## Background
A vegetable farm cuts cabbages with a slow harvester. People now carry the crop to the headland across soft, ridged soil that wheeled trailers compact. The farm needs a driverless, battery-driven tracked carrier that keeps pace with the harvester, takes the crop on board and shuttles it to the headland. The harvester can carry a radio unit.

## Goals
- Carry 200 kg of loose heads, in at least 0.5 m³.
- Follow at 0.4 m/s, and travel at 1 m/s or more.
- Climb and hold a 15° slope fully laden, and turn on the spot.
- Work four hours on a charge.
- Unload by hand from either side without tools, with the load floor no higher than 650 mm.
- Stop within 0.4 m from full speed. Stop when its front touches a person, when the radio link is lost, or when anyone on foot at either end demands it. Never drive with the load space open.
- Be movable with a dead battery.

## Constraints
- At most 1,650 mm long, 1,200 mm wide and 1,200 mm high when travelling.
- At most 400 kg empty.
- At least 175 mm clear under the body, for ridges and stumps.
- Mean ground pressure no more than 25 kPa laden.
- 48 V system with 3 kW rated drive power in all, to suit the farm's other machines.
- IP54 for everything electrical, in dust, mud and rain, up to 40 °C.
- The load space is hosed down daily and must not rust.
- Track tension is set in the field with hand tools.
- 30 machines a year.

**Design reasoning**

## What soft ground and a 15° slope ask for
I budget 290 kg empty, but a rough tally of the pieces comes nearer 330 kg. I therefore size on 530 kg laden, or 5.2 kN.

Two tracks 150 mm wide with 820 mm between the end road wheels give 5,200 N / (2 × 0.82 × 0.15 m²) = 21 kPa. Climbing 15° takes 5,200 × sin 15° = 1,350 N. Rolling resistance, assumed at a tenth of the weight, adds 500 N, so each track must pull 925 N.

Turning on the spot with an assumed side friction of 0.6 adds 0.6 × 5,200 × 0.82 / (4 × 0.9) = 710 N per track. A turn on the slope therefore needs about 1,640 N from one track.

## A closed hull between the tracks, a cage on top
The battery, drives and electronics go into a welded steel hull 700 mm wide. The crop rides above it. An open frame with separate boxes would be easier to reach into, but every box would need its own seal and cooling. One hull needs one lid, two end panels and one fan. It also ties the two track frames together.

The tub is 2.5 mm S235, with floor and end walls folded from one sheet. The sides are 3 mm. At 30 a year, laser cutting, folding and welding need no tooling, so most steel pieces are flat plate, folded sheet or sawn tube.

## Fitting two drives across 694 mm
A motor with brake and encoder is 280 mm long. Two of them in line with the sprockets would leave 694 − 560 = 134 mm for both reducers. I turn the motors lengthwise beside the battery and use right-angle hypoid reducers, each 112 mm deep.

Each side has a 1.5 kW, 3,000 rpm motor and a 25:1 reducer: 4.8 × 25 × 0.92 = 110 N·m rated and 220 N·m peak. The sprocket has ten teeth at 60 mm pitch, so its pitch radius is 95.5 mm and the pull is 1,150 N rated, 2,300 N peak. That covers the climb at rated torque and the turn on the slope at peak. Speed is 120 rpm × 0.6 m = 1.2 m/s. The 8 N·m brake holds about 8 × 25 = 200 N·m at the sprocket, where the slope needs 64.

## Keeping track pull off the reducer
The tensioned track pulls on the sprocket with about 4 kN at rest, and 7.5 kN when the recoil spring reaches its stop. A sprocket straight on the reducer's shaft would hang 114 mm outside its face. Instead, a 42CrMo4 shaft runs in two NJ 206 roller bearings in a turned 6061 housing, and the reducer is screwed to that housing.

The sprocket's middle lies 46 mm outside the outer bearing's middle. Bending is 7.5 kN × 46 mm = 345 N·m, or 130 MPa in the 30 mm shaft. The outer bearing takes 7.5 × 94/48 = 14.7 kN. The key on the 28 mm end sees 15.7 kN / (42 × 3 mm²) = 125 MPa. An 8 mm pad behind the wall leads the pull into both rear cross tubes and the track frame's flange.

## Rigid wheels, and a tensioner that gives way
Bogies would even out the wheel loads, but only 65 mm lies between wheel axis and beam. At 1.2 m/s I accept five rigid wheels a side. The price is that one disc may carry far more than its share. I allow 2.4 kN, which puts 2.4 × 71.5/56 = 3.1 kN on a 6204 bearing rated 6.55 kN static. On an end wheel the track adds up to 4.9 kN at the spring's stop, half to each bearing, so one may see about 5.6 kN. Half the laden weight on an end wheel, with the 4.1 kN upward part of that track load, bends the 50 × 50 × 3 mm beam by at most 6.7 kN × 135 mm = 905 N·m, about 115 MPa, where S235 yields at 235.

Each roller has turned aluminium discs on a ground C45 axle, in a small welded bracket. Two M8 screws release it as a unit.

The idler's fork slides in a guide tube on greased acetal bushes. An M16 screw moves it over 48 mm, 2 mm a turn. With a rigid tensioner, a stone in the sprocket would overload the track, so a die spring sits in the slider. It is compressed 27 mm at 132 N/mm, which gives 3.6 kN. Peak torque in reverse puts 3.4 kN on the idler, without any tension left in the slack run. With the spring's own tolerance too, it may give. Before release, the preload that keeps the track on the teeth must be worked out, and the spring or its seat changed to suit.

## A cage that opens on both sides
The inside measures 1,390 × 850 × 528 mm, or 0.62 m³. Painted steel would chip under crop and rust, so tube, mesh and deck are 304. Lift-out sides would need somewhere to lie, so the sides hinge down. Each weighs about 8 kg and is held by a turn button and a hook.

An open side comes to rest against the track. A switch on the deck therefore stops the drives, and no cable has to cross the hinge. Drain holes lie outboard of the lid. Six M10 screws through welded sleeves hold the cage to the hull's rims.

## Power, stopping and heat
A 51.2 V, 80 Ah pack holds 4.1 kWh. Constant full speed on level soil takes about 0.9 kW with the controls, so it lasts some 4.5 hours.

A safety controller watches both stop buttons, the radio link, a front safety edge, the side switches and the brake release. It brakes at 3 m/s²: 1.2² / (2 × 3) = 0.24 m from full speed and 27 mm from following speed. Down 15° laden this takes about 116 N·m a side, within peak torque. Braking resistors take the returned energy when the pack cannot.

About 690 W of losses at rated load meets an estimated 0.04 m³/s of filtered air, a rise of about 15 K. Bought cabinet filters let the mats be changed from outside.

Battery and motor cables stay short at the rear. Leads from there to the control box follow the left wall; those to the safety controller and the braking resistors follow the right. Two antennas on the front panel range the harvester.

## Building and servicing it
The hull and track frames are welded and coated first. The track units are bolted on from inside, then the bearing units go in from outside and the gearmotors from above. Each track is levered over the drawn-back idler. The electrics, end panels, battery, lid and cage follow.

A pull handle at the front's right edge opens both brakes by cable for as long as it is held, and two eyes take a tow. Reaching the battery means lifting off the cage and the lid. I accept that for a well-sealed hull.

## Check against the brief
The model doesn't yet have the changes asked for above and below: it still has the recoil spring's 3.6 kN preload, the narrow front edge and the steel deck screws, and lacks the bumper, the scanners and the latch switches.
- **Payload and volume:** volume met, 0.62 m³ against 0.5. Beams and wheel bearings are worked out with 200 kg aboard; the 1.5 mm deck on its three bearers is to be tested.
- **Speed:** met, 1.2 m/s where 1 is asked. Following accuracy is to be tested.
- **Slope and turning:** the drives have enough pull for both. A turn on the full slope needs 1,640 N from one track, which grips only about 0.6 × 2,600 × cos 15° = 1,500 N, so it may slip there; to be tested. The sum speaks against it, so I ask the buyer: may the carrier turn on flatter ground only?
- **Four hours:** about 4.5 hours calculated; to be tested.
- **Unloading:** met, both sides open by hand and the floor is at 562 mm, below the 650 allowed.
- **Stopping:** 0.24 m plus reaction time; to be tested. The rear has a stop button but no edge.
- **Stopping on touch:** missed in part. The front edge covers 840 mm of the 1,050 mm width, so the outer 105 mm on each side, in front of the tracks, has none. At 540 mm above the ground it also misses anyone lying down. It is 40 mm deep, which is tight for 27 mm plus reaction at following speed and too little at full speed. Before release, a bumper across both tracks, as low as the ridges allow, deep enough for following speed and easily taken off to reach the tow eyes behind it, must replace it. Its depth follows from the reaction time and from how far its foam gives, which are still to be worked out, and it must leave the brakes' pull handle within reach. One for full speed would make the carrier over 1,493 − 40 + 240 = 1,693 mm long, which is too much, so safety-rated scanners at front and rear must also stop it short of anyone in its way, standing or lying; whether they can tell a lying person from ridges and cabbages is to be tested.
- **Stop demands and open sides:** stop demands are provided for; to be tested. Open sides are missed in part: the switches sense each side's bottom rail, so they don't notice a side that stands shut but unlatched. Before release, each latch must get a switch of its own to the safety controller. Where these sit, how their leads come down the cage and how they and the scanners share the controller's inputs, which are all taken, is still to be worked out.
- **Dead battery:** provided for, with hand release and tow eyes; the pull needed to turn the reducers backward is to be tested. With the brakes open, 1,350 − 500 = 850 N can roll it down a 15° slope, and a handle that locks open would let it run away. This one springs back when let go. Its grip ends 340 mm from the carrier's middle, so someone beside the right track reaches 525 − 340 = 185 mm in, ahead of the track, and needn't stand in the carrier's way. The grip is only 315 mm above the ground, though, so they must stoop low. Whether it can be held like that while walking is to be tested.
- **Size:** met as drawn, 1,493 × 1,050 × 1,090 mm within 1,650 × 1,200 × 1,200. That leaves 157 mm of length for the deeper bumper and the scanners; whether they fit in it is to be checked.
- **Mass:** under 400 kg, but probably about 40 kg over my own budget; to be weighed.
- **Clearance:** met, 197 mm at the tow eyes and 208 mm at the screw heads under the floor, for a least of 175.
- **Ground pressure:** met, 21 kPa mean of at most 25. Rigid wheels make local peaks higher.
- **48 V and 3 kW:** met, with a 51.2 V pack and 2 × 1.5 kW.
- **IP54 and 40 °C:** to be tested.
- **Hosing:** the cage is stainless and has drains, but only rubber plugs keep the six steel deck screws dry, so freedom from rust isn't shown. These screws must become stainless before release.
- **Track tension:** met, with 24 mm spanners; 3.6 kN on the M16 thread takes only about 12 N·m.

design.py (build123d, millimetres) builds the pieces and their assembly, and ends with product, the parts list, where each made piece names the folder of its shop programs. Its other words: bodies: what moves as one, the first standing still; joins: how the copies of a body hold; joints: a tree, each at 0 in the pose drawn; stops: copies that meet at the end of a range; couples: gears, screws, belts and cables; followers: pushed along until they touch; rolls: how it runs on the floor; springs: their two ends; cables: drawn only; order: each copy with the way it comes from, and how far; show: about six seconds of the product at work; along: threaded on before the wire is fixed; carries: the load of its use; yearly: how many are made in a year; spec: the ratings, loads, sizes and flows of such a product; drives: what moves each axis; tools: tool points with their payload. Part 1 of 4:

FILE: design.py
"""Tracked field carrier: a battery-driven crawler with a stainless crop cage.

X runs from the switch panel (rear) to the idlers (front), +Y is the left side, Z is up.
"""

import math
from collections import defaultdict

from build123d import *


# ---------------------------------------------------------------- sizes

# Hull
HULL_L, HULL_W, HULL_T, TUB_T, HULL_BEND_R = 1400, 700, 3, 2.5, 3
FLOOR_Z, HULL_CHAMFER = 212, 46
FLOOR_TOP = FLOOR_Z + TUB_T
RIM_W, END_RIM_W = 45, 35
LID_TOP, LID_L, LID_W, LID_H, LID_T = 520, 1420, 708, 27, 2
GASKET_T, GASKET_SET = 3, 2  # closed-cell EPDM foam, free and squeezed
SPACER_D = {4: 7, 5: 8, 6: 12, 10: 20}  # by screw: rings in the gaskets that the screws clamp through
RIM_Z = LID_TOP - LID_T - GASKET_SET
INNER_W = HULL_W - 2 * HULL_T
RIM_Y = 325
LID_SCREWS = [(x, s * RIM_Y) for x in (-620, -230, 230, 620) for s in (-1, 1)]
BEARER_X = (-460, 0, 460)
DECK_SCREWS = [(x, s * RIM_Y) for x in BEARER_X for s in (-1, 1)]
PAD_T, CROSS_TUBE_WALL = 8, 2.5
CROSS_TUBE_L = INNER_W - 2 * PAD_T
DRIVE_PAD_OUTLINE = [(-165, -95), (260, -95), (260, 5), (50, 95), (-55, 95), (-165, -30)]  # about the sprocket's axis
REAR_TUBE_X = -600
WALL_SCREW_X, WALL_SCREW_Z = (-490, 545), 480
TOW_EYE_AT, TOW_EYE_L, TOW_EYE_W, TOW_EYE_D, TOW_EYE_T = (700, 220), 60, 46, 22, 6

# Track: 150 wide, 60 pitch, 46 links
TRACK_Y, TRACK_W, TRACK_LINKS = 450, 150, 46
CARCASS_T, CORD_DEPTH, LUG_H = 20, 8, 22.5
LUG_BASE, LUG_TOP, LUG_SLOPE, LUG_DIP = 30, 18, 13, 10
HORN_H, HORN_IN, HORN_OUT, HORN_BASE, HORN_TIP = 22, 12, 24, 26, 12
WINDOW_L, WINDOW_W = 30, 20

# Wheels
WHEEL_D, WHEEL_PITCH = 125, 205
WHEEL_Z = LUG_H + CARCASS_T + WHEEL_D / 2
WHEEL_X = [k * WHEEL_PITCH for k in (-2, -1, 0, 1, 2)]
ROLLER_X = -80
HANGER_H, PLATE_T = 65, 15
HUB_D, HUB_LIP, HANGER_W, HANGER_T, HANGER_PITCH = 57, 9, 64, 5, 35
ROLLER_FOOT, ROLLER_FOOT_T, ROLLER_PAD_T, ROLLER_PAD_WINDOW = (96, 44), 6, 8, (52, 28)
ROLLER_SCREWS, ROLLER_HOLE_D = [(-38, 0), (38, 0)], 8.4  # M8 in ISO 273 fine holes
WHEEL_BEARING = (20, 47, 14)  # 6204-2RS
WHEEL_CLIP = (49.5, 1.85, 1.75)  # DIN 472: groove diameter, groove width, ring thickness
WHEEL_SEAL = (28, 47, 7)  # DIN 3760
# Half the collar between the bearings. A road wheel's stand 56 apart, so 2.4 kN on one disc puts 3.1 kN on a bearing of C0 6.55 kN
COLLAR_D, WHEEL_COLLAR, IDLER_COLLAR = 25, 21, 4
SLEEVE_L = 11
SLIP, BEARING_FIT = 0.06, 0.01  # off a shaft that slides in; tight in a bearing's seats (k5, M7)
AXLE_SEAT_D, HUB_BORE = WHEEL_BEARING[0] + BEARING_FIT, WHEEL_BEARING[1] - BEARING_FIT
DISC_AT, DISC_W, DISC_RIM, DISC_DISH, DISC_BOSS_D, DISC_BOSS_H = 28, 31, 7, 8, 50, 5
DISC_WEB, DISC_SEAT = 8, WHEEL_COLLAR + WHEEL_BEARING[2] + SLEEVE_L - DISC_AT
NUT_SEAT = DISC_AT + DISC_W - DISC_DISH + DISC_BOSS_H
AXLE_SOCKET, AXLE_SOCKET_L = 8, 8  # a hexagon key holds the axle against its nuts
AXLE_THREAD, AXLE_RELIEF, AXLE_TIP = 16, (13, 4), 19  # the nuts are tightened to 80 N m

# Track frame
BEAM, BEAM_WALL, BEAM_R, BEAM_L, CAP_T = 50, 3, 5, 900, 3
LOWER_Z = WHEEL_Z + HANGER_H + BEAM / 2
UPPER_Z = LOWER_Z + BEAM
ROLLER_Z = UPPER_Z + BEAM / 2 + HANGER_H
OUTRIGGER_X, FLANGE_T = 275, 12
OUTRIGGER_L = TRACK_Y + BEAM / 2 - HULL_W / 2 - FLANGE_T
FLANGE_OUTLINE = [(-65, -27), (65, -27), (65, 30), (30, 66), (-30, 66), (-65, 30)]
FLANGE_BOLTS, FLANGE_DOWEL = [(-46, -5), (46, -5), (0, 46)], (34, 38)
BLOCK_X, BLOCK_T = 90, 30
UPPER_L = BLOCK_X + OUTRIGGER_X - BEAM / 2
GUIDE, GUIDE_X, GUIDE_L, GUIDE_Z = 60, 200, 148, 320
BUSH_L, BUSH_FLANGE_T, BUSH_PLAY, BUSH_LEAD_IN, NIPPLE_IN, NIPPLE_THREAD = 30, 4, 0.3, 0.8, 13, 5.5
BUSH_OUTSIDE = GUIDE - 2 * BEAM_WALL - 0.2
NIPPLES = [(s * (GUIDE_L / 2 - NIPPLE_IN), 0) for s in (-1, 1)]
CHEEK_L, CHEEK_T, CHEEK_Z = 120, (GUIDE - BEAM) / 2, 176
BLOCK_H = GUIDE_Z + BEAM / 2 - (LOWER_Z + BEAM / 2)

# Idler and tensioner
IDLER_X, END_WHEEL_D = 493, 175
AXLE_Z = ROLLER_Z + WHEEL_D / 2 - END_WHEEL_D / 2
SLIDER, SLIDER_WALL, SLIDER_R, SLIDER_L, YOKE_X = 45, 2.5, 4, 220, 392
FORK_T, FORK_H, FORK_NOSE, YOKE_T, YOKE_H = 8, 50, 38, 6, 60
FORK_GAP = 2 * (IDLER_COLLAR + WHEEL_BEARING[2] + SLEEVE_L)
AXLE_FLATS, FLATS_FROM = 17, FORK_GAP / 2 - 0.5
RETAINER_D, RETAINER_HOLE_D, RETAINER_Y, SEAT_X = 6, 5.97, 14, 208
SEAT_D, SEAT_T, STEM_D, RECOIL = 39, 8, 19, 23  # the recoil frees 34 mm of track
# ISO 10243 die spring 40 x 203, 132 N/mm: 3.6 kN fitted and 6.6 kN at the stop. Peak torque in reverse puts 3.4 kN on the idler
SPRING_D, SPRING_BORE = 39, 20
SPRING_L = YOKE_X - SEAT_X - SEAT_T
TENSION_SCREW_L, TENSION_PITCH = 180, 2
TENSION_BACK, TENSION_OUT = YOKE_X - GUIDE_X - GUIDE_L - BUSH_FLANGE_T, 8  # the jam nuts are set back along the rod as the track stretches, for 20 more
SCREW_BACK = SEAT_X - TENSION_SCREW_L - ROLLER_X - HUB_D / 2 + 1  # as far as the carrier roller's hub
LOCK_NUT_T, JAM_NUT_T = 14.8, 8

# Sprocket and drive; lengths along the shaft count from the bearing housing's flange face
SPROCKET_X, TEETH, TOOTH_H, TOOTH_BASE, TOOTH_TIP = -470, 10, 17, 23, 9
SPROCKET_HOLE_D, SPROCKET_HOLE_R, SPROCKET_HOLE_AT = 26, 54, 35
DRIVE_BEARING = (30, 62, 16)  # NJ 206 E, each with its inner ring's rib toward the shaft's collar; the housing is packed with EP2 grease
DRIVE_SEAT_D, HOUSING_SEAT_D = DRIVE_BEARING[0] + BEARING_FIT, DRIVE_BEARING[1] - BEARING_FIT
DRIVE_CLIP = (65, 2.15, 2)  # DIN 472
DRIVE_SEAL = (45, 62, 8)  # DIN 3760
SPIGOT_D, SPIGOT_L, DRIVE_PCD, DRIVE_DOWEL = 80, 3, 105, (8, 24)  # the reducer's face
DRIVE_DOWEL_AT, DRIVE_DOWEL_OUT = (DRIVE_PCD / 2, 0), 10
HOUSING_D, HOUSING_L, HOUSING_FLANGE_D, HOUSING_FLANGE_T, HOUSING_PCD = 78, 74, 174, 12, 156
HOUSING_SCREWS = [tuple(place.position)[:2] for place in PolarLocations(HOUSING_PCD / 2, 6)]
BOSS_D, BOSS_L, BOSS_PLAY = 128, 14, 0.4
O_RING_CORD, O_RING_ROOM_D = 4, 138.5  # it lies in the side wall's hole, squeezed 25 % between pad and flange
INNER_BEARING_AT, OUTER_BEARING_AT, DRIVE_SEAL_AT = -2, 46, 66
DRIVE_SLEEVE_AT = OUTER_BEARING_AT + DRIVE_BEARING[2]
MUD_COLLAR_D, HUB_AT, SPROCKET_SEAT_D, HUB_END = 70, 77, 56, 138
SPROCKET_AT = TRACK_Y - HULL_W / 2 - PLATE_T / 2
SHAFT_IN, SHAFT_END, SHAFT_TAIL_D, SHAFT_COLLAR_D, SHAFT_TAP = -124, 136, 28, 38, 30
KEY_W, KEY_H, KEY_L, KEY_DEPTH, KEY_AT = 8, 7, 50, 4, (-70, 103)  # DIN 6885 A
END_WASHER_D, END_WASHER_T = 44, 8
LOCK_WASHER, SEAL_WASHER = {8: (8.7, 13.5, 2.5), 12: (13, 25.4, 3)}, {6: (6.7, 10, 1), 8: (8.7, 14, 1.5), 10: (10.7, 16, 1.5)}
RATIO, REDUCER_W, REDUCER_R, HYPOID_OFFSET, MOTOR_FACE = 25, 112, 86, 50, 120
MOTOR_SQUARE, MOTOR_SPIGOT, MOTOR_PCD, MOTOR_FLANGE_T, MOTOR_SHAFT = 110, 95, 130, 12, (19, 55)
MOTOR_L, BRAKE_L, ENCODER_L, MOTOR_SOCKET_H = 190, 55, 35, 70
MOTOR_SOCKET_AT = {"power": 50, "brake": 218, "encoder": 262}
RELEASE_LEVER_AT, RELEASE_ANCHOR_AT, RELEASE_R = 205, 240, 78  # the brake's hand release
REDUCER_Y = HULL_W / 2 - BOSS_L - REDUCER_W / 2

# Cage
CAGE_L, CAGE_W, BASE, TUBE, TUBE_WALL, TUBE_R = 1450, 910, 40, 30, 1.5, 2.5
DECK_T, DECK_SETBACK, DRAIN_D = 1.5, 2, 10
DECK_Z = LID_TOP + BASE
FRAME_Z, FRAME_H = DECK_Z + DECK_T, 528
DOOR_GAP = 4
DOOR_PAD, DOOR_PAD_SET = 3, 2.5  # free and squeezed
DOOR_L = CAGE_L - TUBE - DOOR_GAP
DOOR_X = (CAGE_L - DOOR_L) / 2
FRONT_W = CAGE_W - 2 * (TUBE + DOOR_PAD_SET)
BAY_H = FRAME_H - 2 * TUBE
MESH_PITCH, MESH_WIRE = 40, 3
HINGE_L, HINGE_LEAF, HINGE_T, KNUCKLE_D, HINGE_PIN_D, HINGE_PITCH = 90, 30, 2, 9, 5, 582
HINGE_Y, HINGE_Z = CAGE_W / 2 + KNUCKLE_D / 2, DECK_Z + DECK_T / 2
DROP = 157  # the open side lies on the track, which its switch keeps at a standstill
SLEEVE_HOLE_D, DECK_SLEEVE_BORE, DECK_SLEEVE_FLOOR = 24, 18, 12
DECK_SLEEVE_D = SLEEVE_HOLE_D - 0.2
LATCH_T, LATCH_PIVOT_D, LATCH_LEG, LATCH_LEG_W = 5, 8, 45, 7
LATCH_BUSH_D, LATCH_BUSH_L, WAVE_GAP = 10, 4, 0.9
PIN_BASE_D, PIN_BASE_T, PIN_L = 14, 2, 15.5
PIN_SHOULDER = PIN_BASE_T + LATCH_T + WAVE_GAP
BUTTON_X, BUTTON_Z, HOOK_Z, HOOK_HANDLE = -705, 1068, 1038, 110
BUTTON_LEGS, BUTTON_OPEN, HOOK_OPEN = 45, 180, 90  # degrees
STOP_PIN, STOP_PIN_DOWN = (5, 8), 22  # behind the turn button's handle
STOP_PIN_BACK = (LATCH_LEG_W + STOP_PIN[0]) / 2
BUTTON_TURN = 360 - BUTTON_LEGS - 2 * math.degrees(math.atan(STOP_PIN_BACK / STOP_PIN_DOWN))
HOOK_REACH, HOOK_SLOT = TUBE + DOOR_PAD_SET, 7.5
KEEPER_BASE_T, KEEPER_D, KEEPER_HEAD_D, KEEPER_NECK, KEEPER_L = 1, 6, 10, 8, 11
SIDE_SWITCH, SIDE_SWITCH_STUD, SIDE_SWITCH_X, SIDE_SWITCH_Y = (40, 40, 26), (16, 14), 665, 400
EDGE_L, EDGE_H, EDGE_OUT = 840, 30, 40  # the safety edge on the front base rail

# End panels; places on the end walls are (y, z)
PANEL_W, PANEL_H, PANEL_T, PANEL_Z = 692, 248, 2, 385
PANEL_X = -HULL_L / 2 - GASKET_SET - PANEL_T
OPENING_W, OPENING_H = 656, 216
SCREW_Y, EAR_Y, EAR_W, SCREW_Z = 338, 124, 20, 101  # the top row lies below the lid's skirt
PANEL_SCREWS = [(s * y, PANEL_Z + z) for s in (-1, 1) for y in (SCREW_Y, EAR_Y) for z in (-SCREW_Z, SCREW_Z)] + [(s * SCREW_Y, PANEL_Z) for s in (-1, 1)]
LOUVRE, LOUVRE_H, LOUVRE_WALL, SLATS, SLAT_GAP, LOUVRE_SCREW_PITCH = 185, 12, 4.5, 16, 7.5, 198
LOUVRE_FLANGE, LOUVRE_BACK, FILTER_T, FRAME_WALL, INSERT_L = 212, 2, 10, 3, 8
TONGUE_W, TONGUE_T, TONGUE_PITCH, BARB, BARB_L = 14, 1.5, 110, 0.5, 2.5
GUARD_ROWS, GUARD_COLUMNS, GUARD_BAR = 20, 4, 2  # slots under 7 wide keep a finger out while the louvre is off
FILTER, VENT, FRAME_BACK = LOUVRE - 2 * LOUVRE_WALL, LOUVRE + 1.5, LOUVRE_BACK + FILTER_T + FRAME_WALL
FAN, FAN_T, FAN_PITCH, FAN_BORE, FUNNEL_L = 119, 38, 105, 114, 25
FAN_AT = FRAME_BACK + FUNNEL_L + INSERT_L
STOP_AT, ISOLATOR_AT, DISPLAY_AT = (-302, 468), (-305, 382), (-222, 382)
LAMP_AT = [(y, STOP_AT[1]) for y in (-150, -192, -234, 254)]
BUTTON_AT = [(y, STOP_AT[1]) for y in (170, 212)]
CHARGE_AT, DATA_AT = (245, 306), (180, 306)
DISPLAY_SIZE, DISPLAY_WINDOW, DISPLAY_BODY, DISPLAY_PITCH = (122, 64, 4), (76, 50), (92, 52, 22), (110, 51)
DISPLAY_OPENING = (DISPLAY_BODY[0] + 1, DISPLAY_BODY[1] + 1)
HATCH_AT, HATCH, HATCH_OPENING, HATCH_PITCH = (220, 390), (184, 112), (150, 86), (168, 96)
PULL_L, PULL_T, PULL_UP, PULL_OUT, PULL_DOWN, PULL_Z, PULL_PITCH = 152, 1.5, 20, 14, 14, 412, 120
SONAR_AT = [(s * 305, PANEL_Z) for s in (-1, 1)]
ANTENNA_AT = [(s * 180, 450) for s in (-1, 1)]
SENSOR_SOCKET_AT = [(s * 245, 455) for s in (-1, 1)]
RELEASE_AT, RELEASE_STROKE = (-305, 315), 25  # at the panel's right edge, within reach from beside the track
STOP_STROKE = 4

# Battery and electrics
BATTERY, BATTERY_PAD_T = (490, 320, 210), 3
TRAY_T, TRAY_PLAY, TRAY_H, TRAY_LIP = 2, 3, 45, 36
TRAY_L = 2 * OUTRIGGER_X - BEAM
STRAP_X, STRAP_W, STRAP_T, STRAP_SCREW_Y = (-150, 150), 30, 3, 186
STRAP_PAD_T, STRAP_PAD_SET = 6, 4  # foam, free and squeezed
BATTERY_Z = FLOOR_TOP + TRAY_T + BATTERY_PAD_T
BATTERY_POSTS = {"plus": (-140, 180), "minus": (40, 180), "charge": (115, 180), "data": (-30, 190)}
POST_L, BATTERY_HANDLE_X = 12, 210
DRIVER_PLATE, DRIVER_PLATE_X = (372, 420, 6), -439
WELD_NUT = {4: (9, 3.5, 6), 6: (11, 5, 8)}  # DIN 929: across flats, height, pilot hole
WELD_BOSS = (4, 10, 10)  # thread, diameter, height
TUBE_TOP = UPPER_Z + BEAM / 2
DRIVER_PLATE_Z, AUX_FUSE_Z = TUBE_TOP + WELD_NUT[6][1], TUBE_TOP + WELD_NUT[4][1]
DRIVER_PLATE_SCREWS = [(x, s * y) for x, y in ((REAR_TUBE_X, 50), (-OUTRIGGER_X, 190)) for s in (-1, 1)]
# A unit that is screwed down by its feet: length, width, height, the screws' places, and the places of its terminals on top.
FOOT_T = 5
DRIVER = dict(size=(190, 120, 50), screws=[(x, y) for x in (-88, 88) for y in (-50, 50)],
              posts={"plus": (62, -30), "minus": (62, 30), "motor": (20, 0), "encoder": (-25, 0), "can in": (-62, -25), "can out": (-62, 25),
                     "chopper": (20, 38), "stop": (-25, -38)})
MAIN_FUSE = dict(size=(124, 36, 28), screws=[(-55, 0), (55, 0)], posts={"in": (31, 0), "out": (-31, 0)})
CONTACTOR = dict(size=(88, 58, 66), screws=[(-37, 0), (37, 0)], posts={"in": (-15, -8), "out": (15, -8), "coil": (-25, 17), "mirror": (22, 17)})
RESISTOR = dict(size=(76, 22, 16), screws=[(-31, 0), (31, 0)], posts={"a": (-15, 0), "b": (15, 0)})
MINUS_BAR = dict(size=(124, 28, 20), screws=[(-55, 0), (55, 0)], posts={"battery": (36, 0), "converter": (12, 0), "left": (-12, 0), "right": (-36, 0)})
CONVERTER = dict(size=(124, 74, 32), screws=[(-55, 0), (55, 0)], posts={"plus": (-30, 18), "minus": (-30, -18), "out": (30, 0)})
STRIP = dict(size=(150, 24, 16), screws=[(-68, 0), (68, 0)], posts={k: (13 * (k - 4), 0) for k in range(9)})
AUX_FUSE = dict(size=(76, 28, 24), screws=[(-31, 0), (31, 0)], posts={"in": (-14, 0), "out": (14, 0)})
COMPUTER = dict(size=(150, 100, 28), screws=[(x, y) for x in (-68, 68) for y in (-40, 40)], posts={"board": (-40, 30), "network": (0, 30), "receiver": (40, 30)})
RECEIVER = dict(size=(110, 64, 24), screws=[(-48, 0), (48, 0)], posts={"right": (-26, 0), "left": (0, 0), "data": (26, 14)})
RADIO = dict(size=(80, 36, 16), screws=[(-33, 0), (33, 0)], posts={"aerial": (-18, 0), "stop": (0, 0), "data": (18, 0)})
BRAKE_RESISTOR = dict(size=(335, 60, 30), screws=[(-161, 0), (161, 0)], posts={"lead": (-135, 0), "thermostat": (-110, 0)})
SAFETY_ROWS = {11: ("rear stop", "right driver", "left driver", "mirror", "right resistor", "left resistor"),
               -11: ("front stop", "right side", "release", "left side", "board", "radio")}
SAFETY = dict(size=(170, 48, 70), screws=[(-78, 0), (78, 0)], posts={name: (24 * k - 60, v) for v, row in SAFETY_ROWS.items() for k, name in enumerate(row)})
POST_H = 8
# Each unit's middle (x, y) and its turn about Z
ON_DRIVER_PLATE = {"right driver": (DRIVER, -520, -140, 0), "left driver": (DRIVER, -520, 140, 0), "fuse": (MAIN_FUSE, -355, -140, 0),
                   "contactor": (CONTACTOR, -355, -72, 0), "resistor": (RESISTOR, -355, -12, 0), "bar": (MINUS_BAR, -355, 40, 0),
                   "converter": (CONVERTER, -355, 125, 0), "strip": (STRIP, -520, 0, 0)}
ON_REAR_TUBE = {"aux fuse": (AUX_FUSE, REAR_TUBE_X, 256, 90)}
ON_FRONT_TUBE = {"safety": (SAFETY, OUTRIGGER_X, -170, 90)}
ON_HULL_FLOOR = {"right resistor": (BRAKE_RESISTOR, 478, -265, 0), "left resistor": (BRAKE_RESISTOR, 478, -165, 0)}
IN_BOX = {"computer": (COMPUTER, 455, -10, 0), "receiver": (RECEIVER, 578, 10, 90), "radio": (RADIO, 578, 200, 90)}
BOX, BOX_AT, BOX_T, BOX_LID_H, BOX_LID_PLAY = (280, 400, 110), (490, 100), 2, 24, 0.5
MOUNT_D, MOUNT_H, MOUNT_THREAD = 20, 25, 7
MOUNTS = [(BOX_AT[0] + x, BOX_AT[1] + y) for x in (-115, 115) for y in (-175, 175)]
BOX_Z = FLOOR_TOP + MOUNT_H
PILLARS, PILLAR_THREAD = [(BOX_AT[0], BOX_AT[1] + s * 185) for s in (-1, 1)], 8
GROMMET_HOLE, GROMMET_BORE, GROMMET_D, GROMMET_Z = 44, 36, 52, 292
GROMMETS = {"loom": (-1, 250), "safety": (-1, -50), "front": (1, 110)}  # the end of the box, and y
LOOM_Y, LOOM_Z, CLIP_X, CLIP_BORE = 324, 468, (-190, -70, 50), 36
WALL_CLIP_Y, WALL_CLIP_BORE, WALL_CLIP_THREAD = 329, 12, 7.5
BOARD, BOARD_AT, STANDOFF_H = (100, 160, 1.6), (462, 170), 10
BOARD_HOLES = [(x, y) for x in (-45, 45) for y in (-75, 0, 75)]
BOARD_Z = BOX_Z + STANDOFF_H
BOARD_PLUGS = {"supply": (-40, 58), "coil": (-40, 40), "right brake": (-40, 26), "left brake": (-40, 13), "panel": (-40, -24), "safety": (-32, -1),
               "can": (40, 58), "radio": (40, 32), "left sonar": (40, 14), "right sonar": (40, -14), "computer": (40, -56)}

CLEAR = {3: 3.4, 4: 4.5, 5: 5.5, 6: 6.6, 8: 9, 10: 11, 12: 13.5}  # ISO 273 clearance holes
PITCH = {3: 0.5, 4: 0.7, 5: 0.8, 6: 1, 8: 1.25, 10: 1.5, 12: 1.75, 16: 2}
CLINCH = {4: (5.4, 7.9, 2), 5: (6.4, 8.7, 2), 6: (8.7, 11, 4)}  # shank, body, height
BLIND_SHANK, BLIND_NUT = 1.3, {4: (5.8, 9.8), 5: (5.8, 9.8), 6: (6.5, 12.9), 10: (14, 18)}  # behind the sheet: thread, length
STANDOFF_D = 4.2
ON_FLOOR = (Align.CENTER, Align.CENTER, Align.MIN)
HANGING = (Align.CENTER, Align.CENTER, Align.MAX)


# ---------------------------------------------------------------- sketches that several pieces share

def corners(pitch_x, pitch_y=None):
    return [(x * pitch_x / 2, y * (pitch_y or pitch_x) / 2) for x in (-1, 1) for y in (-1, 1)]


def on_circle(d):
    """Four holes at 45 degrees on a pitch circle."""
    return corners(d * math.cos(math.radians(45)))


def half_section(*points):
    """Half the section of a round piece about Z, from corners (radius, z) or (radius, z, chamfer)."""
    with BuildSketch(Plane.XZ) as section:
        Polygon(*[p[:2] for p in points], align=None)
        for r, z, size in (p for p in points if len(p) == 3):
            chamfer(section.vertices().sort_by_distance((r, z, 0))[0], size)
    return section.sketch


def tube_section(size, wall, radius):
    with BuildSketch(Plane.YZ) as section:
        RectangleRounded(size, size, radius)
        RectangleRounded(size - 2 * wall, size - 2 * wall, radius - wall, mode=Mode.SUBTRACT)
    return section.sketch


def folded_section(plane, middle_line, t, radius):
    """A sheet of thickness t along its middle line, with this inside radius at the bends."""
    with BuildSketch(plane) as section:
        with BuildLine():
            FilletPolyline(*middle_line, radius=radius + t / 2)
        trace(line_width=t)
    return section.sketch


def circles(plane, d, places):
    with BuildSketch(plane) as holes:
        with Locations(*places):
            Circle(d / 2)
    return holes.sketch


def window(plane, at, width, height, radius):
    with BuildSketch(plane) as opening:
        with Locations(at):
            RectangleRounded(width, height, radius)
    return opening.sketch


def cut_through(sketch, reach):
    extrude(sketch, amount=reach, both=True, mode=Mode.SUBTRACT)


def louvre_screws():
    return [(y, PANEL_Z + z) for y, z in corners(LOUVRE_SCREW_PITCH)]


def around(at, places):
    return [(at[0] + u, at[1] + v) for u, v in places]


def turned_about(unit, point):
    """Where a point of a screwed-down unit lies in the product's X and Y."""
    _, x, y, turn = unit
    p = Vector(*point).rotate(Axis.Z, turn)
    return x + p.X, y + p.Y


def unit_screws(units):
    return [turned_about(unit, p) for unit in units.values() for p in unit[0]["screws"]]


# ---------------------------------------------------------------- hull

def end_opening(plane):
    """The service opening in an end wall, about its middle, with four ears for screws."""
    with BuildSketch(plane) as opening:
        RectangleRounded(OPENING_W, OPENING_H, 8)
        with Locations(*corners(2 * EAR_Y, 2 * (SCREW_Z + EAR_W))):
            SlotCenterToCenter(2 * EAR_W, EAR_W, rotation=90, mode=Mode.SUBTRACT)
    return opening.sketch


def make_hull_tub():
    """Floor and both end walls, folded from one sheet. The walls reach up to the rims, and their corners fill the side walls' bends."""
    x, low = (HULL_L - TUB_T) / 2, FLOOR_Z + TUB_T / 2
    knee = HULL_CHAMFER - TUB_T * (1 - math.tan(math.radians(22.5))) / 2
    front = [(x - knee, low), (x, low + knee), (x, RIM_Z - HULL_T)]
    with BuildPart() as tub:
        extrude(folded_section(Plane.XZ, [(-u, z) for u, z in front[::-1]] + front, TUB_T, HULL_BEND_R), amount=INNER_W / 2, both=True)
        fillet(tub.edges().filter_by(Axis.X).group_by(Axis.Z)[-1], HULL_BEND_R)
        for u in (-x, x):
            cut_through(end_opening(Plane.YZ.offset(u).shift_origin((u, 0, PANEL_Z))), TUB_T)
            cut_through(circles(Plane.YZ.offset(u), CLINCH[5][0], PANEL_SCREWS), TUB_T)
        cut_through(circles(Plane.XY.offset(low), CLEAR[6], MOUNTS), TUB_T)
    return tub.part


def make_end_rim():
    """Welded all round on an end wall, flush between the side rims, so that the lid's gasket lies on a closed frame."""
    with BuildPart() as rim:
        with BuildSketch():
            Rectangle(END_RIM_W, HULL_W - 2 * RIM_W)
        extrude(amount=HULL_T)
    return rim.part


def hull_side(side):
    """A side wall with its rim folded inward; its outer face lies at y = 0."""
    x, y, top = HULL_L / 2, -side * HULL_T / 2, RIM_Z - HULL_T / 2
    front = [(x - HULL_CHAMFER, FLOOR_Z), (x, FLOOR_Z + HULL_CHAMFER), (x, RIM_Z + 1)]
    pads = [(u, UPPER_Z) for u in (-OUTRIGGER_X, OUTRIGGER_X)]
    with BuildPart() as wall:
        extrude(folded_section(Plane.YZ, [(y, FLOOR_Z), (y, top), (-side * RIM_W, top)], HULL_T, HULL_BEND_R), amount=x, both=True)
        with BuildSketch(Plane.XZ):
            Polygon(*front, *[(-u, z) for u, z in front[::-1]], align=None)
        extrude(amount=2 * RIM_W, both=True, mode=Mode.INTERSECT)
        cut_through(circles(Plane.XZ, O_RING_ROOM_D, [(SPROCKET_X, AXLE_Z)]), 2 * HULL_T)
        cut_through(circles(Plane.XZ, CLEAR[8], around((SPROCKET_X, AXLE_Z), HOUSING_SCREWS)), 2 * HULL_T)
        cut_through(circles(Plane.XZ, CLEAR[6], [(u, WALL_SCREW_Z) for u in WALL_SCREW_X]), 2 * HULL_T)
        cut_through(circles(Plane.XZ, CLEAR[12], [p for pad in pads for p in around(pad, FLANGE_BOLTS)]), 2 * HULL_T)
        cut_through(circles(Plane.XZ, 10.5, [p for pad in pads for p in around(pad, [FLANGE_DOWEL])]), 2 * HULL_T)
        rim, inset = Plane.XY.offset(top), -side * (HULL_W / 2 - RIM_Y)
        cut_through(circles(rim, CLEAR[10], [(u, inset) for u in BEARER_X]), HULL_T)
        cut_through(circles(rim, CLINCH[6][0], [(u, inset) for u, v in LID_SCREWS if v > 0]), HULL_T)
    return wall.part


def make_right_hull_side():
    return hull_side(-1)


def make_left_hull_side():
    return hull_side(1)


def make_drive_pad():
    """Doubler inside the side wall. It leads the sprocket's overhung pull into the floor, both rear cross tubes and the track frame's flange."""
    flange = (-OUTRIGGER_X - SPROCKET_X, UPPER_Z - AXLE_Z)
    with BuildPart() as pad:
        with BuildSketch() as outline:
            Polygon(*DRIVE_PAD_OUTLINE, align=None)
            fillet(outline.vertices(), 8)
            Circle((BOSS_D + BOSS_PLAY) / 2, mode=Mode.SUBTRACT)
        extrude(amount=PAD_T)
        cut_through(circles(Plane.XY, 8, HOUSING_SCREWS), PAD_T)  # M8
        cut_through(circles(Plane.XY, CLEAR[12], around(flange, FLANGE_BOLTS)), PAD_T)
        cut_through(circles(Plane.XY, 10.5, around(flange, [FLANGE_DOWEL])), PAD_T)
    return pad.part


def make_tow_eye():
    """Lapped on a side wall; the hole for a shackle stands clear below the hull's front chamfer."""
    with BuildPart() as eye:
        with BuildSketch():
            with PolarLocations(TOW_EYE_L / 2, 1, 135):
                SlotCenterToCenter(TOW_EYE_L, TOW_EYE_W)
            Circle(TOW_EYE_D / 2, mode=Mode.SUBTRACT)
        extrude(amount=TOW_EYE_T)
    return eye.part


def flange_plate(t, bolt_d, dowel_d):
    with BuildPart() as plate:
        with BuildSketch() as outline:
            Polygon(*FLANGE_OUTLINE, align=None)
            fillet(outline.vertices(), 8)
        extrude(amount=t)
        cut_through(circles(Plane.XY, bolt_d, FLANGE_BOLTS), t)
        cut_through(circles(Plane.XY, dowel_d, [FLANGE_DOWEL]), t)
    return plate.part


def make_frame_pad():
    return flange_plate(PAD_T, CLEAR[12], 10.5)


def square_tube(length, size=BEAM, wall=BEAM_WALL, radius=BEAM_R, mitres=(0, 0), holes=()):
    """A sawn tube along X about its middle. A mitred end is short on the +Y side. holes: (d, [(x, y)], through both walls or only the +Z one)."""
    with BuildPart() as tube:
        extrude(tube_section(size, wall, radius), amount=length / 2, both=True)
        for way, mitred in zip((-1, 1), mitres):
            if mitred:
                split(bisect_by=Plane(origin=(way * (length - size) / 2, 0, 0), z_dir=(way, 1, 0)), keep=Keep.BOTTOM)
        for d, places, through in holes:
            extrude(circles(Plane.XY, d, places), amount=size, both=through, mode=Mode.SUBTRACT)
    return tube.part


def tube_nuts(x):
    """The driver plate's weld nuts on the cross tube at x."""
    return [(y, 0) for u, y in DRIVER_PLATE_SCREWS if u == x]


def make_cross_tube():
    return square_tube(CROSS_TUBE_L, wall=CROSS_TUBE_WALL, holes=[(WELD_NUT[6][2], tube_nuts(-OUTRIGGER_X), False)])


def make_rear_cross_tube():
    holes = [(WELD_NUT[6][2], tube_nuts(REAR_TUBE_X), False), (WELD_NUT[4][2], [(y, 0) for _, y in unit_screws(ON_REAR_TUBE)], False)]
    return square_tube(CROSS_TUBE_L, wall=CROSS_TUBE_WALL, holes=holes)


def pan(length, width, height, t, holes):
    """A sheet with four sides folded up, its outside at z = 0. holes: sketches that are cut through it."""
    with BuildPart() as sheet:
        for plane, across, along in ((Plane.XZ, length, width), (Plane.YZ, width, length)):
            u = (across - t) / 2
            extrude(folded_section(plane, [(-u, height), (-u, t / 2), (u, t / 2), (u, height)], t, t), amount=along / 2 - 2 * t, both=True)
            with BuildSketch(plane):  # the sides run on into the corners
                with Locations((-u, 3 * t), (u, 3 * t)):
                    Rectangle(t, height - 3 * t, align=(Align.CENTER, Align.MIN))
            extrude(amount=along / 2 - t - 0.3, both=True)
        for sketch in holes:
            cut_through(sketch, 1.5 * t)
    return sheet.part


def make_lid():
    return pan(LID_L, LID_W, LID_H, LID_T, [circles(Plane.XY, CLEAR[6], LID_SCREWS), circles(Plane.XY, CLEAR[10], DECK_SCREWS)])


def gasket(outside, opening, screws):
    """Self-adhesive foam; each hole grips a screw's spacer."""
    with BuildPart() as sheet:
        with BuildSketch():
            RectangleRounded(*outside, 4)
        extrude(amount=GASKET_T)
        cut_through(opening, GASKET_T)
        for d, places in screws.items():
            cut_through(circles(Plane.XY, SPACER_D[d], places), GASKET_T)
    return sheet.part


def make_lid_gasket():
    edge = 2 * (HULL_T + HULL_BEND_R)
    return gasket((HULL_L - edge, HULL_W - edge), window(Plane.XY, (0, 0), HULL_L - 2 * END_RIM_W, HULL_W - 2 * RIM_W, 8), {6: LID_SCREWS, 10: DECK_SCREWS})


# ---------------------------------------------------------------- end panels; X of these pieces runs to the right as seen from outside

DISPLAY_SCREWS, HATCH_SCREWS = around(DISPLAY_AT, corners(*DISPLAY_PITCH)), around(HATCH_AT, corners(*HATCH_PITCH))


def on_panel(places, middle=(0, PANEL_Z)):
    return [(middle[0] - y, z - middle[1]) for y, z in places]


def make_rear_panel():
    with BuildPart() as panel:
        with BuildSketch():
            RectangleRounded(PANEL_W, PANEL_H, 4)
            RectangleRounded(VENT, VENT, 3, mode=Mode.SUBTRACT)
            with Locations(*on_panel([HATCH_AT])):
                RectangleRounded(*HATCH_OPENING, 8, mode=Mode.SUBTRACT)
            with Locations(*on_panel([DISPLAY_AT])):
                RectangleRounded(*DISPLAY_OPENING, 2, mode=Mode.SUBTRACT)
        extrude(amount=PANEL_T)
        cut_through(circles(Plane.XY, CLEAR[5], on_panel(PANEL_SCREWS + louvre_screws())), PANEL_T)
        cut_through(circles(Plane.XY, 22.4, on_panel([STOP_AT, ISOLATOR_AT, CHARGE_AT])), PANEL_T)  # IEC 60947-5-1, 22 mm
        cut_through(circles(Plane.XY, 16.4, on_panel([*LAMP_AT, *BUTTON_AT, DATA_AT])), PANEL_T)  # IEC 60947-5-1, 16 mm
        cut_through(circles(Plane.XY, CLINCH[4][0], on_panel(DISPLAY_SCREWS + HATCH_SCREWS)), PANEL_T)
    return panel.part


def make_front_panel():
    """Carries the air outlet, the sensors, the second stop button and the brakes' hand release."""
    with BuildPart() as panel:
        with BuildSketch():
            RectangleRounded(PANEL_W, PANEL_H, 4)
            RectangleRounded(VENT, VENT, 3, mode=Mode.SUBTRACT)
        extrude(amount=PANEL_T)
        for d, places in ((CLEAR[5], PANEL_SCREWS + louvre_screws()), (22.4, [*SONAR_AT, STOP_AT, RELEASE_AT]), (16.4, ANTENNA_AT + SENSOR_SOCKET_AT)):
            cut_through(circles(Plane.XY, d, around((0, -PANEL_Z), places)), PANEL_T)
    return panel.part


def make_panel_gasket():
    return gasket((PANEL_W, PANEL_H), end_opening(Plane.XY), {5: on_panel(PANEL_SCREWS)})


def pull_screws():
    return [(HATCH_AT[0] + s * PULL_PITCH / 2, PULL_Z + PULL_UP - 7) for s in (-1, 1)]


def make_hatch():
    with BuildPart() as hatch:
        with BuildSketch():
            RectangleRounded(*HATCH, 6)
        extrude(amount=PANEL_T)
        cut_through(circles(Plane.XY, CLEAR[4], corners(*HATCH_PITCH)), PANEL_T)
        cut_through(circles(Plane.XY, CLINCH[4][0], on_panel(pull_screws(), HATCH_AT)), PANEL_T)
    return hatch.part


def make_hatch_gasket():
    return gasket(HATCH, window(Plane.XY, (0, 0), *HATCH_OPENING, 8), {4: corners(*HATCH_PITCH)})


def make_display_gasket():
    return gasket(DISPLAY_SIZE[:2], window(Plane.XY, (0, 0), *DISPLAY_OPENING, 2), {4: corners(*DISPLAY_PITCH)})


def make_pull():
    """A drawer pull, folded as a Z."""
    line = [(PULL_UP, PULL_T / 2), (0, PULL_T / 2), (0, PULL_OUT), (-PULL_DOWN, PULL_OUT)]
    with BuildPart() as pull:
        extrude(folded_section(Plane.YZ, line, PULL_T, PULL_T), amount=PULL_L / 2, both=True)
        cut_through(circles(Plane.XY, CLEAR[4], on_panel(pull_screws(), (HATCH_AT[0], PULL_Z))), PULL_T)
    return pull.part


def make_louvre():
    """The front of a cabinet filter unit. It snaps off from outside, and the mat comes out behind it."""
    pitch, depth, tip = FILTER / SLATS, LOUVRE_H + LOUVRE_BACK, 0.5 - LOUVRE_BACK - FILTER_T
    edge, back = LOUVRE / 2, LOUVRE / 2 - TONGUE_T
    with BuildPart() as louvre:
        with BuildSketch(Plane.XY.offset(-LOUVRE_BACK)):
            RectangleRounded(LOUVRE, LOUVRE, 3)
        extrude(amount=depth)
        with BuildSketch(Plane.YZ):  # the gaps between the slats slope down and outward
            rise = 0.7 * pitch
            with Locations(*[(-FILTER / 2 + k * pitch, LOUVRE_H) for k in range(SLATS)]):
                Polygon((0, 0), (rise, -depth), (rise + SLAT_GAP, -depth), (SLAT_GAP, 0), align=None)
            Rectangle(FILTER, 4 * depth, mode=Mode.INTERSECT)
        extrude(amount=FILTER / 2, both=True, mode=Mode.SUBTRACT)
        for y in (-TONGUE_PITCH / 2, TONGUE_PITCH / 2):
            with BuildSketch(Plane.XZ.offset(y)):  # four tongues, each barb with a ramp both ways
                Polygon((back, -LOUVRE_BACK), (back, tip), (edge, tip), (edge + BARB, tip + BARB_L - BARB), (edge, tip + BARB_L), (edge, -LOUVRE_BACK), align=None)
                mirror(about=Plane.YZ)
            extrude(amount=TONGUE_W / 2, both=True)
    return louvre.part


def make_filter_frame(funnel=False):
    """The back of a cabinet filter unit, with a finger guard behind the mat. The inlet's has a funnel, so that the fan draws on the whole mat."""
    pocket, ledge = LOUVRE + 0.2, FRAME_WALL - FRAME_BACK
    with BuildPart() as frame:
        extrude(window(Plane.XY, (0, 0), LOUVRE_FLANGE, LOUVRE_FLANGE, 7), amount=-FRAME_WALL)
        extrude(window(Plane.XY, (0, 0), pocket + 2 * FRAME_WALL, pocket + 2 * FRAME_WALL, 6), amount=-FRAME_BACK)
        extrude(circles(Plane.XY, 12, corners(LOUVRE_SCREW_PITCH)), amount=-FRAME_BACK)
        extrude(circles(Plane.XY, SPACER_D[5], corners(LOUVRE_SCREW_PITCH)), amount=GASKET_SET)  # collars that stop the gasket's squeeze
        extrude(window(Plane.XY, (0, 0), pocket, pocket, 3), amount=ledge, mode=Mode.SUBTRACT)
        with BuildSketch(Plane.XY.offset(ledge)):
            with GridLocations(FILTER / GUARD_ROWS, FILTER / GUARD_COLUMNS, GUARD_ROWS, GUARD_COLUMNS):
                Rectangle(FILTER / GUARD_ROWS - GUARD_BAR, FILTER / GUARD_COLUMNS - GUARD_BAR)
        extrude(amount=-FRAME_WALL, mode=Mode.SUBTRACT)
        with BuildSketch(Plane.XY.offset(ledge)):  # the barbs' recesses
            with Locations(*corners(pocket, TONGUE_PITCH)):
                Rectangle(4 * BARB, TONGUE_W + 1)
        extrude(amount=BARB_L + 0.4, mode=Mode.SUBTRACT)
        extrude(circles(Plane.XY.offset(GASKET_SET), 5, corners(LOUVRE_SCREW_PITCH)), amount=-GASKET_SET - INSERT_L - 2, mode=Mode.SUBTRACT)  # M5
        if funnel:
            mouth, throat = Plane.XY.offset(-FRAME_BACK), Plane.XY.offset(-FRAME_BACK - FUNNEL_L)
            loft([window(mouth, (0, 0), pocket, pocket, 7), window(throat, (0, 0), FAN + FRAME_WALL, FAN + FRAME_WALL, 7)])
            loft([window(mouth, (0, 0), FILTER, FILTER, 4), window(throat, (0, 0), FAN_BORE, FAN_BORE, 4)], mode=Mode.SUBTRACT)
            extrude(window(throat, (0, 0), FAN + FRAME_WALL, FAN + FRAME_WALL, 7), amount=-INSERT_L)
            extrude(circles(throat, FAN_BORE - 1, [(0, 0)]), amount=-INSERT_L, mode=Mode.SUBTRACT)
            extrude(circles(throat, 4, corners(FAN_PITCH)), amount=-INSERT_L, mode=Mode.SUBTRACT)  # M4
    return frame.part


def make_louvre_gasket():
    return gasket((LOUVRE_FLANGE, LOUVRE_FLANGE), window(Plane.XY, (0, 0), VENT, VENT, 3), {5: corners(LOUVRE_SCREW_PITCH)})


def make_filter_mat():
    with BuildPart() as mat:
        with BuildSketch():
            RectangleRounded(LOUVRE - 2 * TONGUE_T, LOUVRE, 3)
        extrude(amount=FILTER_T)
    return mat.part


# ---------------------------------------------------------------- track frame

def make_lower_beam():
    return square_tube(BEAM_L, mitres=(1, 0))


def make_upper_beam():
    return square_tube(UPPER_L)


def make_outrigger():
    return square_tube(OUTRIGGER_L)


def make_guide_tube():
    return square_tube(GUIDE_L, GUIDE, holes=[(6, NIPPLES, False)])  # M6


def make_guide_bush():
    """One lines each end of the guide tube, and wipes the slider. A grease nipple's shank keeps it there."""
    bore = SLIDER + BUSH_PLAY
    with BuildPart() as bush:
        extrude(window(Plane.XY, (0, 0), GUIDE, GUIDE, BEAM_R), amount=-BUSH_FLANGE_T)
        extrude(window(Plane.XY, (0, 0), BUSH_OUTSIDE, BUSH_OUTSIDE, BEAM_R - 1), amount=BUSH_L - BUSH_FLANGE_T)
        cut_through(window(Plane.XY, (0, 0), bore, bore, SLIDER_R + BUSH_PLAY / 2), BUSH_L)
        ends = bush.faces().sort_by(Axis.Z)
        chamfer(ends[-1].edges() + ends[0].inner_wires()[0].edges(), BUSH_LEAD_IN)
        extrude(circles(Plane.XZ, 6.1, [(0, NIPPLE_IN)]), amount=-GUIDE, mode=Mode.SUBTRACT)
    return bush.part


def cap(length):
    with BuildPart() as plate:
        with BuildSketch():
            RectangleRounded(length - BEAM_WALL, BEAM - BEAM_WALL, BEAM_R)
            Circle(2, mode=Mode.SUBTRACT)  # vent
        extrude(amount=CAP_T)
    return plate.part


def make_beam_cap():
    return cap(BEAM)


def make_mitre_cap():
    return cap(round(BEAM * math.sqrt(2)))


def make_frame_flange():
    return flange_plate(FLANGE_T, 12, 10)  # M12, and a 10 mm dowel


def cheek(pierced):
    """Stands flush under the guide tube; the front outrigger passes through the inner one."""
    with BuildPart() as plate:
        with BuildSketch():
            with Locations((0, CHEEK_Z - UPPER_Z)):
                RectangleRounded(CHEEK_L, GUIDE_Z - GUIDE / 2 - CHEEK_Z, 2, align=(Align.CENTER, Align.MIN))
            if pierced:
                with Locations((OUTRIGGER_X - GUIDE_X - CHEEK_L / 2, 0)):
                    RectangleRounded(BEAM + 0.4, BEAM + 0.4, BEAM_R, mode=Mode.SUBTRACT)
        extrude(amount=CHEEK_T)
    return plate.part


def make_outer_cheek():
    return cheek(False)


def make_inner_cheek():
    return cheek(True)


def make_screw_block():
    """Flat bar that stands on the lower beam and takes the tension screw."""
    with BuildPart() as block:
        Box(BLOCK_T, BEAM, BLOCK_H, align=ON_FLOOR)
        cut_through(circles(Plane.YZ, 16, [(0, BLOCK_H - BEAM / 2)]), BLOCK_T)  # M16
    return block.part


def roller_plate(t, hole_d, opening=None):
    with BuildPart() as plate:
        with BuildSketch():
            RectangleRounded(*ROLLER_FOOT, 5)
            if opening:
                RectangleRounded(*opening, 8, mode=Mode.SUBTRACT)
        extrude(amount=t)
        cut_through(circles(Plane.XY, hole_d, ROLLER_SCREWS), t)
    return plate.part


def make_roller_pad():
    """Welded to a beam; a road wheel or the carrier roller is screwed to it as a unit."""
    return roller_plate(ROLLER_PAD_T, 8, ROLLER_PAD_WINDOW)  # M8


def make_roller_foot():
    return roller_plate(ROLLER_FOOT_T, ROLLER_HOLE_D)


def make_hanger():
    """Two carry each hub on its foot."""
    top = HANGER_H - ROLLER_PAD_T - ROLLER_FOOT_T
    with BuildPart() as hanger:
        with BuildSketch():
            with Locations((0, top)):
                Rectangle(HANGER_W, top - 12, align=(Align.CENTER, Align.MAX))
            Circle(HUB_D / 2, mode=Mode.SUBTRACT)
        extrude(amount=HANGER_T)
    return hanger.part


def hub_end(collar):
    return collar + WHEEL_BEARING[2] + HUB_LIP


def bearing_hub(collar):
    """Bored straight through after welding; two circlips locate the bearings."""
    bore, clip, end, groove = HUB_BORE / 2, collar + WHEEL_BEARING[2], hub_end(collar), WHEEL_CLIP[0] / 2
    half = [(HUB_D / 2, end, 1), (bore, end, 1), (bore, clip + WHEEL_CLIP[1]), (groove, clip + WHEEL_CLIP[1]), (groove, clip), (bore, clip)]
    with BuildPart() as hub:
        revolve(half_section(*half, *[(r, -z, *c) for r, z, *c in half[::-1]]), Axis.Z)
    return hub.part


def make_wheel_hub():
    return bearing_hub(WHEEL_COLLAR)


def make_idler_hub():
    return bearing_hub(IDLER_COLLAR)


def axle(collar, nut_seat):
    """Collar, ground bearing seat, slip fit for what the nut clamps, relief and M16 thread, alike at both ends."""
    seat, slip, relief, thread = AXLE_SEAT_D / 2, (WHEEL_BEARING[0] - SLIP) / 2, AXLE_RELIEF[0] / 2, AXLE_THREAD / 2
    bearing_end, run_out = collar + WHEEL_BEARING[2], AXLE_RELIEF[1] / 2
    half = [(COLLAR_D / 2, collar, 0.5), (seat, collar), (seat, bearing_end), (slip, bearing_end + 0.5), (slip, nut_seat - run_out, 1), (relief, nut_seat - run_out),
            (relief, nut_seat + run_out), (thread, nut_seat + run_out), (thread, nut_seat + AXLE_TIP, 1.5), (0, nut_seat + AXLE_TIP)]
    with BuildPart() as shaft:
        revolve(half_section(*half, *[(r, -z, *c) for r, z, *c in half[::-1]]), Axis.Z)
    return shaft.part


WHEEL_AXLE = (WHEEL_COLLAR, NUT_SEAT)
IDLER_AXLE = (IDLER_COLLAR, FORK_GAP / 2 + FORK_T)


def make_wheel_axle():
    end = -NUT_SEAT - AXLE_TIP
    with BuildPart() as shaft:
        add(axle(*WHEEL_AXLE))
        extrude(hex_sketch(AXLE_SOCKET, end), amount=AXLE_SOCKET_L, mode=Mode.SUBTRACT)  # in the inboard end
        extrude(circles(Plane.XY.offset(end), AXLE_SOCKET - 0.1, [(0, 0)]), amount=AXLE_SOCKET_L + 3, mode=Mode.SUBTRACT)
    return shaft.part


def make_idler_axle():
    """Its flats lie in the fork's slots and keep it from turning."""
    with BuildPart() as shaft:
        add(axle(*IDLER_AXLE))
        for way in (-1, 1):
            with BuildSketch(Plane.XY.offset(way * FLATS_FROM)):
                with GridLocations(0, AXLE_FLATS + 4, 1, 2):
                    Rectangle(COLLAR_D, 4)
            extrude(amount=way * FORK_T, mode=Mode.SUBTRACT)
    return shaft.part


def seal_land(bore, outside, length):
    """A hardened, plunge-ground sleeve for a DIN 3760 seal to run on. It is clamped against a bearing's inner ring."""
    with BuildPart() as sleeve:
        revolve(half_section((bore / 2, 0, 0.5), (outside / 2, 0, 0.8), (outside / 2, length, 0.8), (bore / 2, length, 0.5)), Axis.Z)
    return sleeve.part


def make_seal_sleeve():
    return seal_land(WHEEL_BEARING[0], WHEEL_SEAL[0], SLEEVE_L)


def make_wheel_disc():
    """The hub reaches into its hollow back, so that the bearing lies close under the tread; the step round the hub's end keeps mud off the seal."""
    bore, rim, boss, step = WHEEL_BEARING[0] / 2, WHEEL_D / 2, DISC_BOSS_D / 2, HUB_D / 2 + 1.5
    dish, seat = DISC_W - DISC_DISH, NUT_SEAT - DISC_AT
    with BuildPart() as disc:
        revolve(half_section((bore, DISC_SEAT, 0.5), (step, DISC_SEAT), (step, dish - DISC_WEB), (rim - DISC_RIM, dish - DISC_WEB, 2), (rim - DISC_RIM, 0, 1), (rim, 0, 2),
                             (rim, DISC_W, 2), (rim - DISC_RIM, DISC_W, 1), (rim - DISC_RIM, dish), (boss, dish), (boss, seat, 1), (bore, seat, 0.5)), Axis.Z)
    return disc.part


# ---------------------------------------------------------------- idler and tensioner

def make_idler_disc():
    with BuildPart() as disc:
        with BuildSketch():
            Circle(END_WHEEL_D / 2)
            Circle(HUB_D / 2 + 0.1, mode=Mode.SUBTRACT)
        extrude(amount=PLATE_T)
    return disc.part


RETAINERS = [(SEAT_X - RETAINER_D / 2 - (YOKE_X - SLIDER_L / 2), s * RETAINER_Y) for s in (-1, 1)]

def make_slider():
    return square_tube(SLIDER_L, SLIDER, SLIDER_WALL, SLIDER_R, holes=[(RETAINER_HOLE_D, RETAINERS, True)])


def make_yoke():
    with BuildPart() as yoke:
        with BuildSketch():
            Rectangle(FORK_GAP, YOKE_H)
        extrude(amount=YOKE_T)
    return yoke.part


def make_fork_arm():
    """About the idler's axis. Track pull keeps the axle at the end of the open slot."""
    root, h, slot, seat = YOKE_X - IDLER_X, FORK_H / 2, AXLE_FLATS + 0.3, WHEEL_BEARING[0] + 0.2
    with BuildSketch() as opening:
        with Locations((FORK_NOSE / 2, 0)):
            SlotCenterToCenter(FORK_NOSE, seat)
        Rectangle(4 * FORK_NOSE, slot, mode=Mode.INTERSECT)
    with BuildPart() as arm:
        with BuildSketch():
            Polygon((root, -h), (FORK_NOSE - 10, -h), (FORK_NOSE, 10 - h), (FORK_NOSE, h - 10), (FORK_NOSE - 10, h), (root + 40, h),
                    (root + 20, YOKE_H - h), (root, YOKE_H - h), align=None)
            add(opening.sketch, mode=Mode.SUBTRACT)
        extrude(amount=FORK_T)
    return arm.part


def make_spring_seat():
    """The tension screw bears on its head; its stem guides the spring and ends the recoil."""
    end = SEAT_T + SPRING_L - RECOIL
    with BuildPart() as seat:
        revolve(half_section((0, 0), (SEAT_D / 2, 0, 1), (SEAT_D / 2, SEAT_T, 0.5), (STEM_D / 2, SEAT_T), (STEM_D / 2, end, 1), (0, end)), Axis.Z)
    return seat.part


def ring(bore, outside, length):
    with BuildPart() as tube:
        with BuildSketch():
            Circle(outside / 2)
            Circle(bore / 2, mode=Mode.SUBTRACT)
        extrude(amount=length)
    return tube.part


def make_recoil_spring():
    """The room that its coils take."""
    return ring(SPRING_BORE, SPRING_D, SPRING_L)


# ---------------------------------------------------------------- sprocket and drive

def make_sprocket():
    root = END_WHEEL_D / 2
    with BuildPart() as sprocket:
        with BuildSketch() as outline:
            Circle(root)
            with PolarLocations(root, TEETH):
                Polygon((-2, -TOOTH_BASE / 2), (TOOTH_H / 2, 2 - TOOTH_BASE / 2), (TOOTH_H, -TOOTH_TIP / 2),
                        (TOOTH_H, TOOTH_TIP / 2), (TOOTH_H / 2, TOOTH_BASE / 2 - 2), (-2, TOOTH_BASE / 2), align=None)
            fillet(outline.vertices(), 2.5)
            Circle(SPROCKET_SEAT_D / 2 + 0.1, mode=Mode.SUBTRACT)
            with PolarLocations(SPROCKET_HOLE_R, 3, SPROCKET_HOLE_AT):
                Circle(SPROCKET_HOLE_D / 2, mode=Mode.SUBTRACT)
        extrude(amount=PLATE_T)
    return sprocket.part


def keyway_to(d):
    """How far from the axis the keyway of a hub on this shaft ends (DIN 6885)."""
    return d / 2 + KEY_H - KEY_DEPTH + 0.3


def make_sprocket_hub():
    bore, collar, seat = DRIVE_BEARING[0] / 2, MUD_COLLAR_D / 2, SPROCKET_SEAT_D / 2
    with BuildPart() as hub:
        revolve(half_section((bore, HUB_AT, 0.5), (collar, HUB_AT, 1), (collar, SPROCKET_AT, 1),
                             (seat, SPROCKET_AT), (seat, HUB_END, 1), (bore, HUB_END, 0.5)), Axis.Z)
        with BuildSketch():
            Rectangle(keyway_to(2 * bore), KEY_W, align=(Align.MIN, Align.CENTER))
        extrude(amount=HUB_END, mode=Mode.SUBTRACT)
    return hub.part


def make_drive_sleeve():
    return seal_land(DRIVE_BEARING[0], DRIVE_SEAL[0], HUB_AT - DRIVE_SLEEVE_AT)


def make_end_washer():
    return ring(CLEAR[12], END_WASHER_D, END_WASHER_T)


def make_drive_shaft():
    seat, tail, collar = DRIVE_SEAT_D / 2, (SHAFT_TAIL_D - SLIP) / 2, SHAFT_COLLAR_D / 2
    inner_end, slip = INNER_BEARING_AT + DRIVE_BEARING[2], (DRIVE_BEARING[0] - SLIP) / 2
    with BuildPart() as shaft:
        revolve(half_section((0, SHAFT_IN), (tail, SHAFT_IN, 2), (tail, INNER_BEARING_AT - 3), (seat, INNER_BEARING_AT - 1), (seat, inner_end),
                             (collar, inner_end, 0.5), (collar, OUTER_BEARING_AT, 0.5), (seat, OUTER_BEARING_AT), (seat, DRIVE_SLEEVE_AT),
                             (slip, DRIVE_SLEEVE_AT + 0.5), (slip, SHAFT_END, 1), (6, SHAFT_END), (6, SHAFT_END - SHAFT_TAP), (5.1, SHAFT_END - SHAFT_TAP),
                             (5.1, SHAFT_END - SHAFT_TAP - 6), (0, SHAFT_END - SHAFT_TAP - 8)), Axis.Z)  # M12 in the outer end
        for z, d in zip(KEY_AT, (SHAFT_TAIL_D, DRIVE_BEARING[0])):
            with BuildSketch(Plane.YZ.offset(d / 2 - KEY_DEPTH)):
                with Locations((0, z)):
                    SlotOverall(KEY_L, KEY_W, rotation=90)
            extrude(amount=KEY_H, mode=Mode.SUBTRACT)
    return shaft.part


DRIVE_GROOVES = [(INNER_BEARING_AT - DRIVE_CLIP[1], INNER_BEARING_AT), (DRIVE_SLEEVE_AT, DRIVE_SLEEVE_AT + DRIVE_CLIP[1])]


def make_bearing_housing():
    """Its flange is screwed to the hull, metal to metal. Its boss reaches through the wall and carries the reducer, on a face and a register
    that are cut with the bearing bore. Shaft and bearings draw out to the outside, and the gearmotor stays."""
    bore, register, boss, flange, barrel, groove = (d / 2 for d in (HOUSING_SEAT_D, SPIGOT_D, BOSS_D, HOUSING_FLANGE_D, HOUSING_D, DRIVE_CLIP[0]))
    floor = SPIGOT_L + 1 - BOSS_L
    grooves = [p for start, end in DRIVE_GROOVES[::-1] for p in ((bore, end), (groove, end), (groove, start), (bore, start))]
    with BuildPart() as housing:
        revolve(half_section((bore, floor, 0.5), (register, floor), (register, -BOSS_L, 0.5), (boss, -BOSS_L, 1), (boss, 0), (flange, 0, 0.5), (flange, HOUSING_FLANGE_T, 1),
                             (barrel, HOUSING_FLANGE_T), (barrel, HOUSING_L, 1), (bore, HOUSING_L, 1), *grooves), Axis.Z)
        cut_through(circles(Plane.XY, CLEAR[8], HOUSING_SCREWS), HOUSING_FLANGE_T)
        cut_through(circles(Plane.XY, CLEAR[10], on_circle(DRIVE_PCD)), BOSS_L)
        cut_through(circles(Plane.XY, DRIVE_DOWEL[0], [DRIVE_DOWEL_AT]), BOSS_L)
    return housing.part


# ---------------------------------------------------------------- rubber track

# The wheels that the track turns round, anticlockwise as seen from the right: x, z, radius
TRACK_CORNERS = [(SPROCKET_X, AXLE_Z, END_WHEEL_D / 2), (WHEEL_X[0], WHEEL_Z, WHEEL_D / 2), (WHEEL_X[-1], WHEEL_Z, WHEEL_D / 2), (IDLER_X, AXLE_Z, END_WHEEL_D / 2)]


def track_wraps():
    """For each corner wheel: x, z, radius, and the angles at which the track runs on and off."""
    leaves = []
    for (x0, z0, r0), (x1, z1, r1) in zip(TRACK_CORNERS, TRACK_CORNERS[1:] + TRACK_CORNERS[:1]):
        leaves.append(math.atan2(z1 - z0, x1 - x0) - math.acos((r0 - r1) / math.hypot(x1 - x0, z1 - z0)))
    return [(*wheel, leaves[k - 1], leaves[k - 1] + (leaves[k] - leaves[k - 1]) % math.tau) for k, wheel in enumerate(TRACK_CORNERS)]


def polar(x, z, r, angle):
    return Vector(x + r * math.cos(angle), z + r * math.sin(angle))
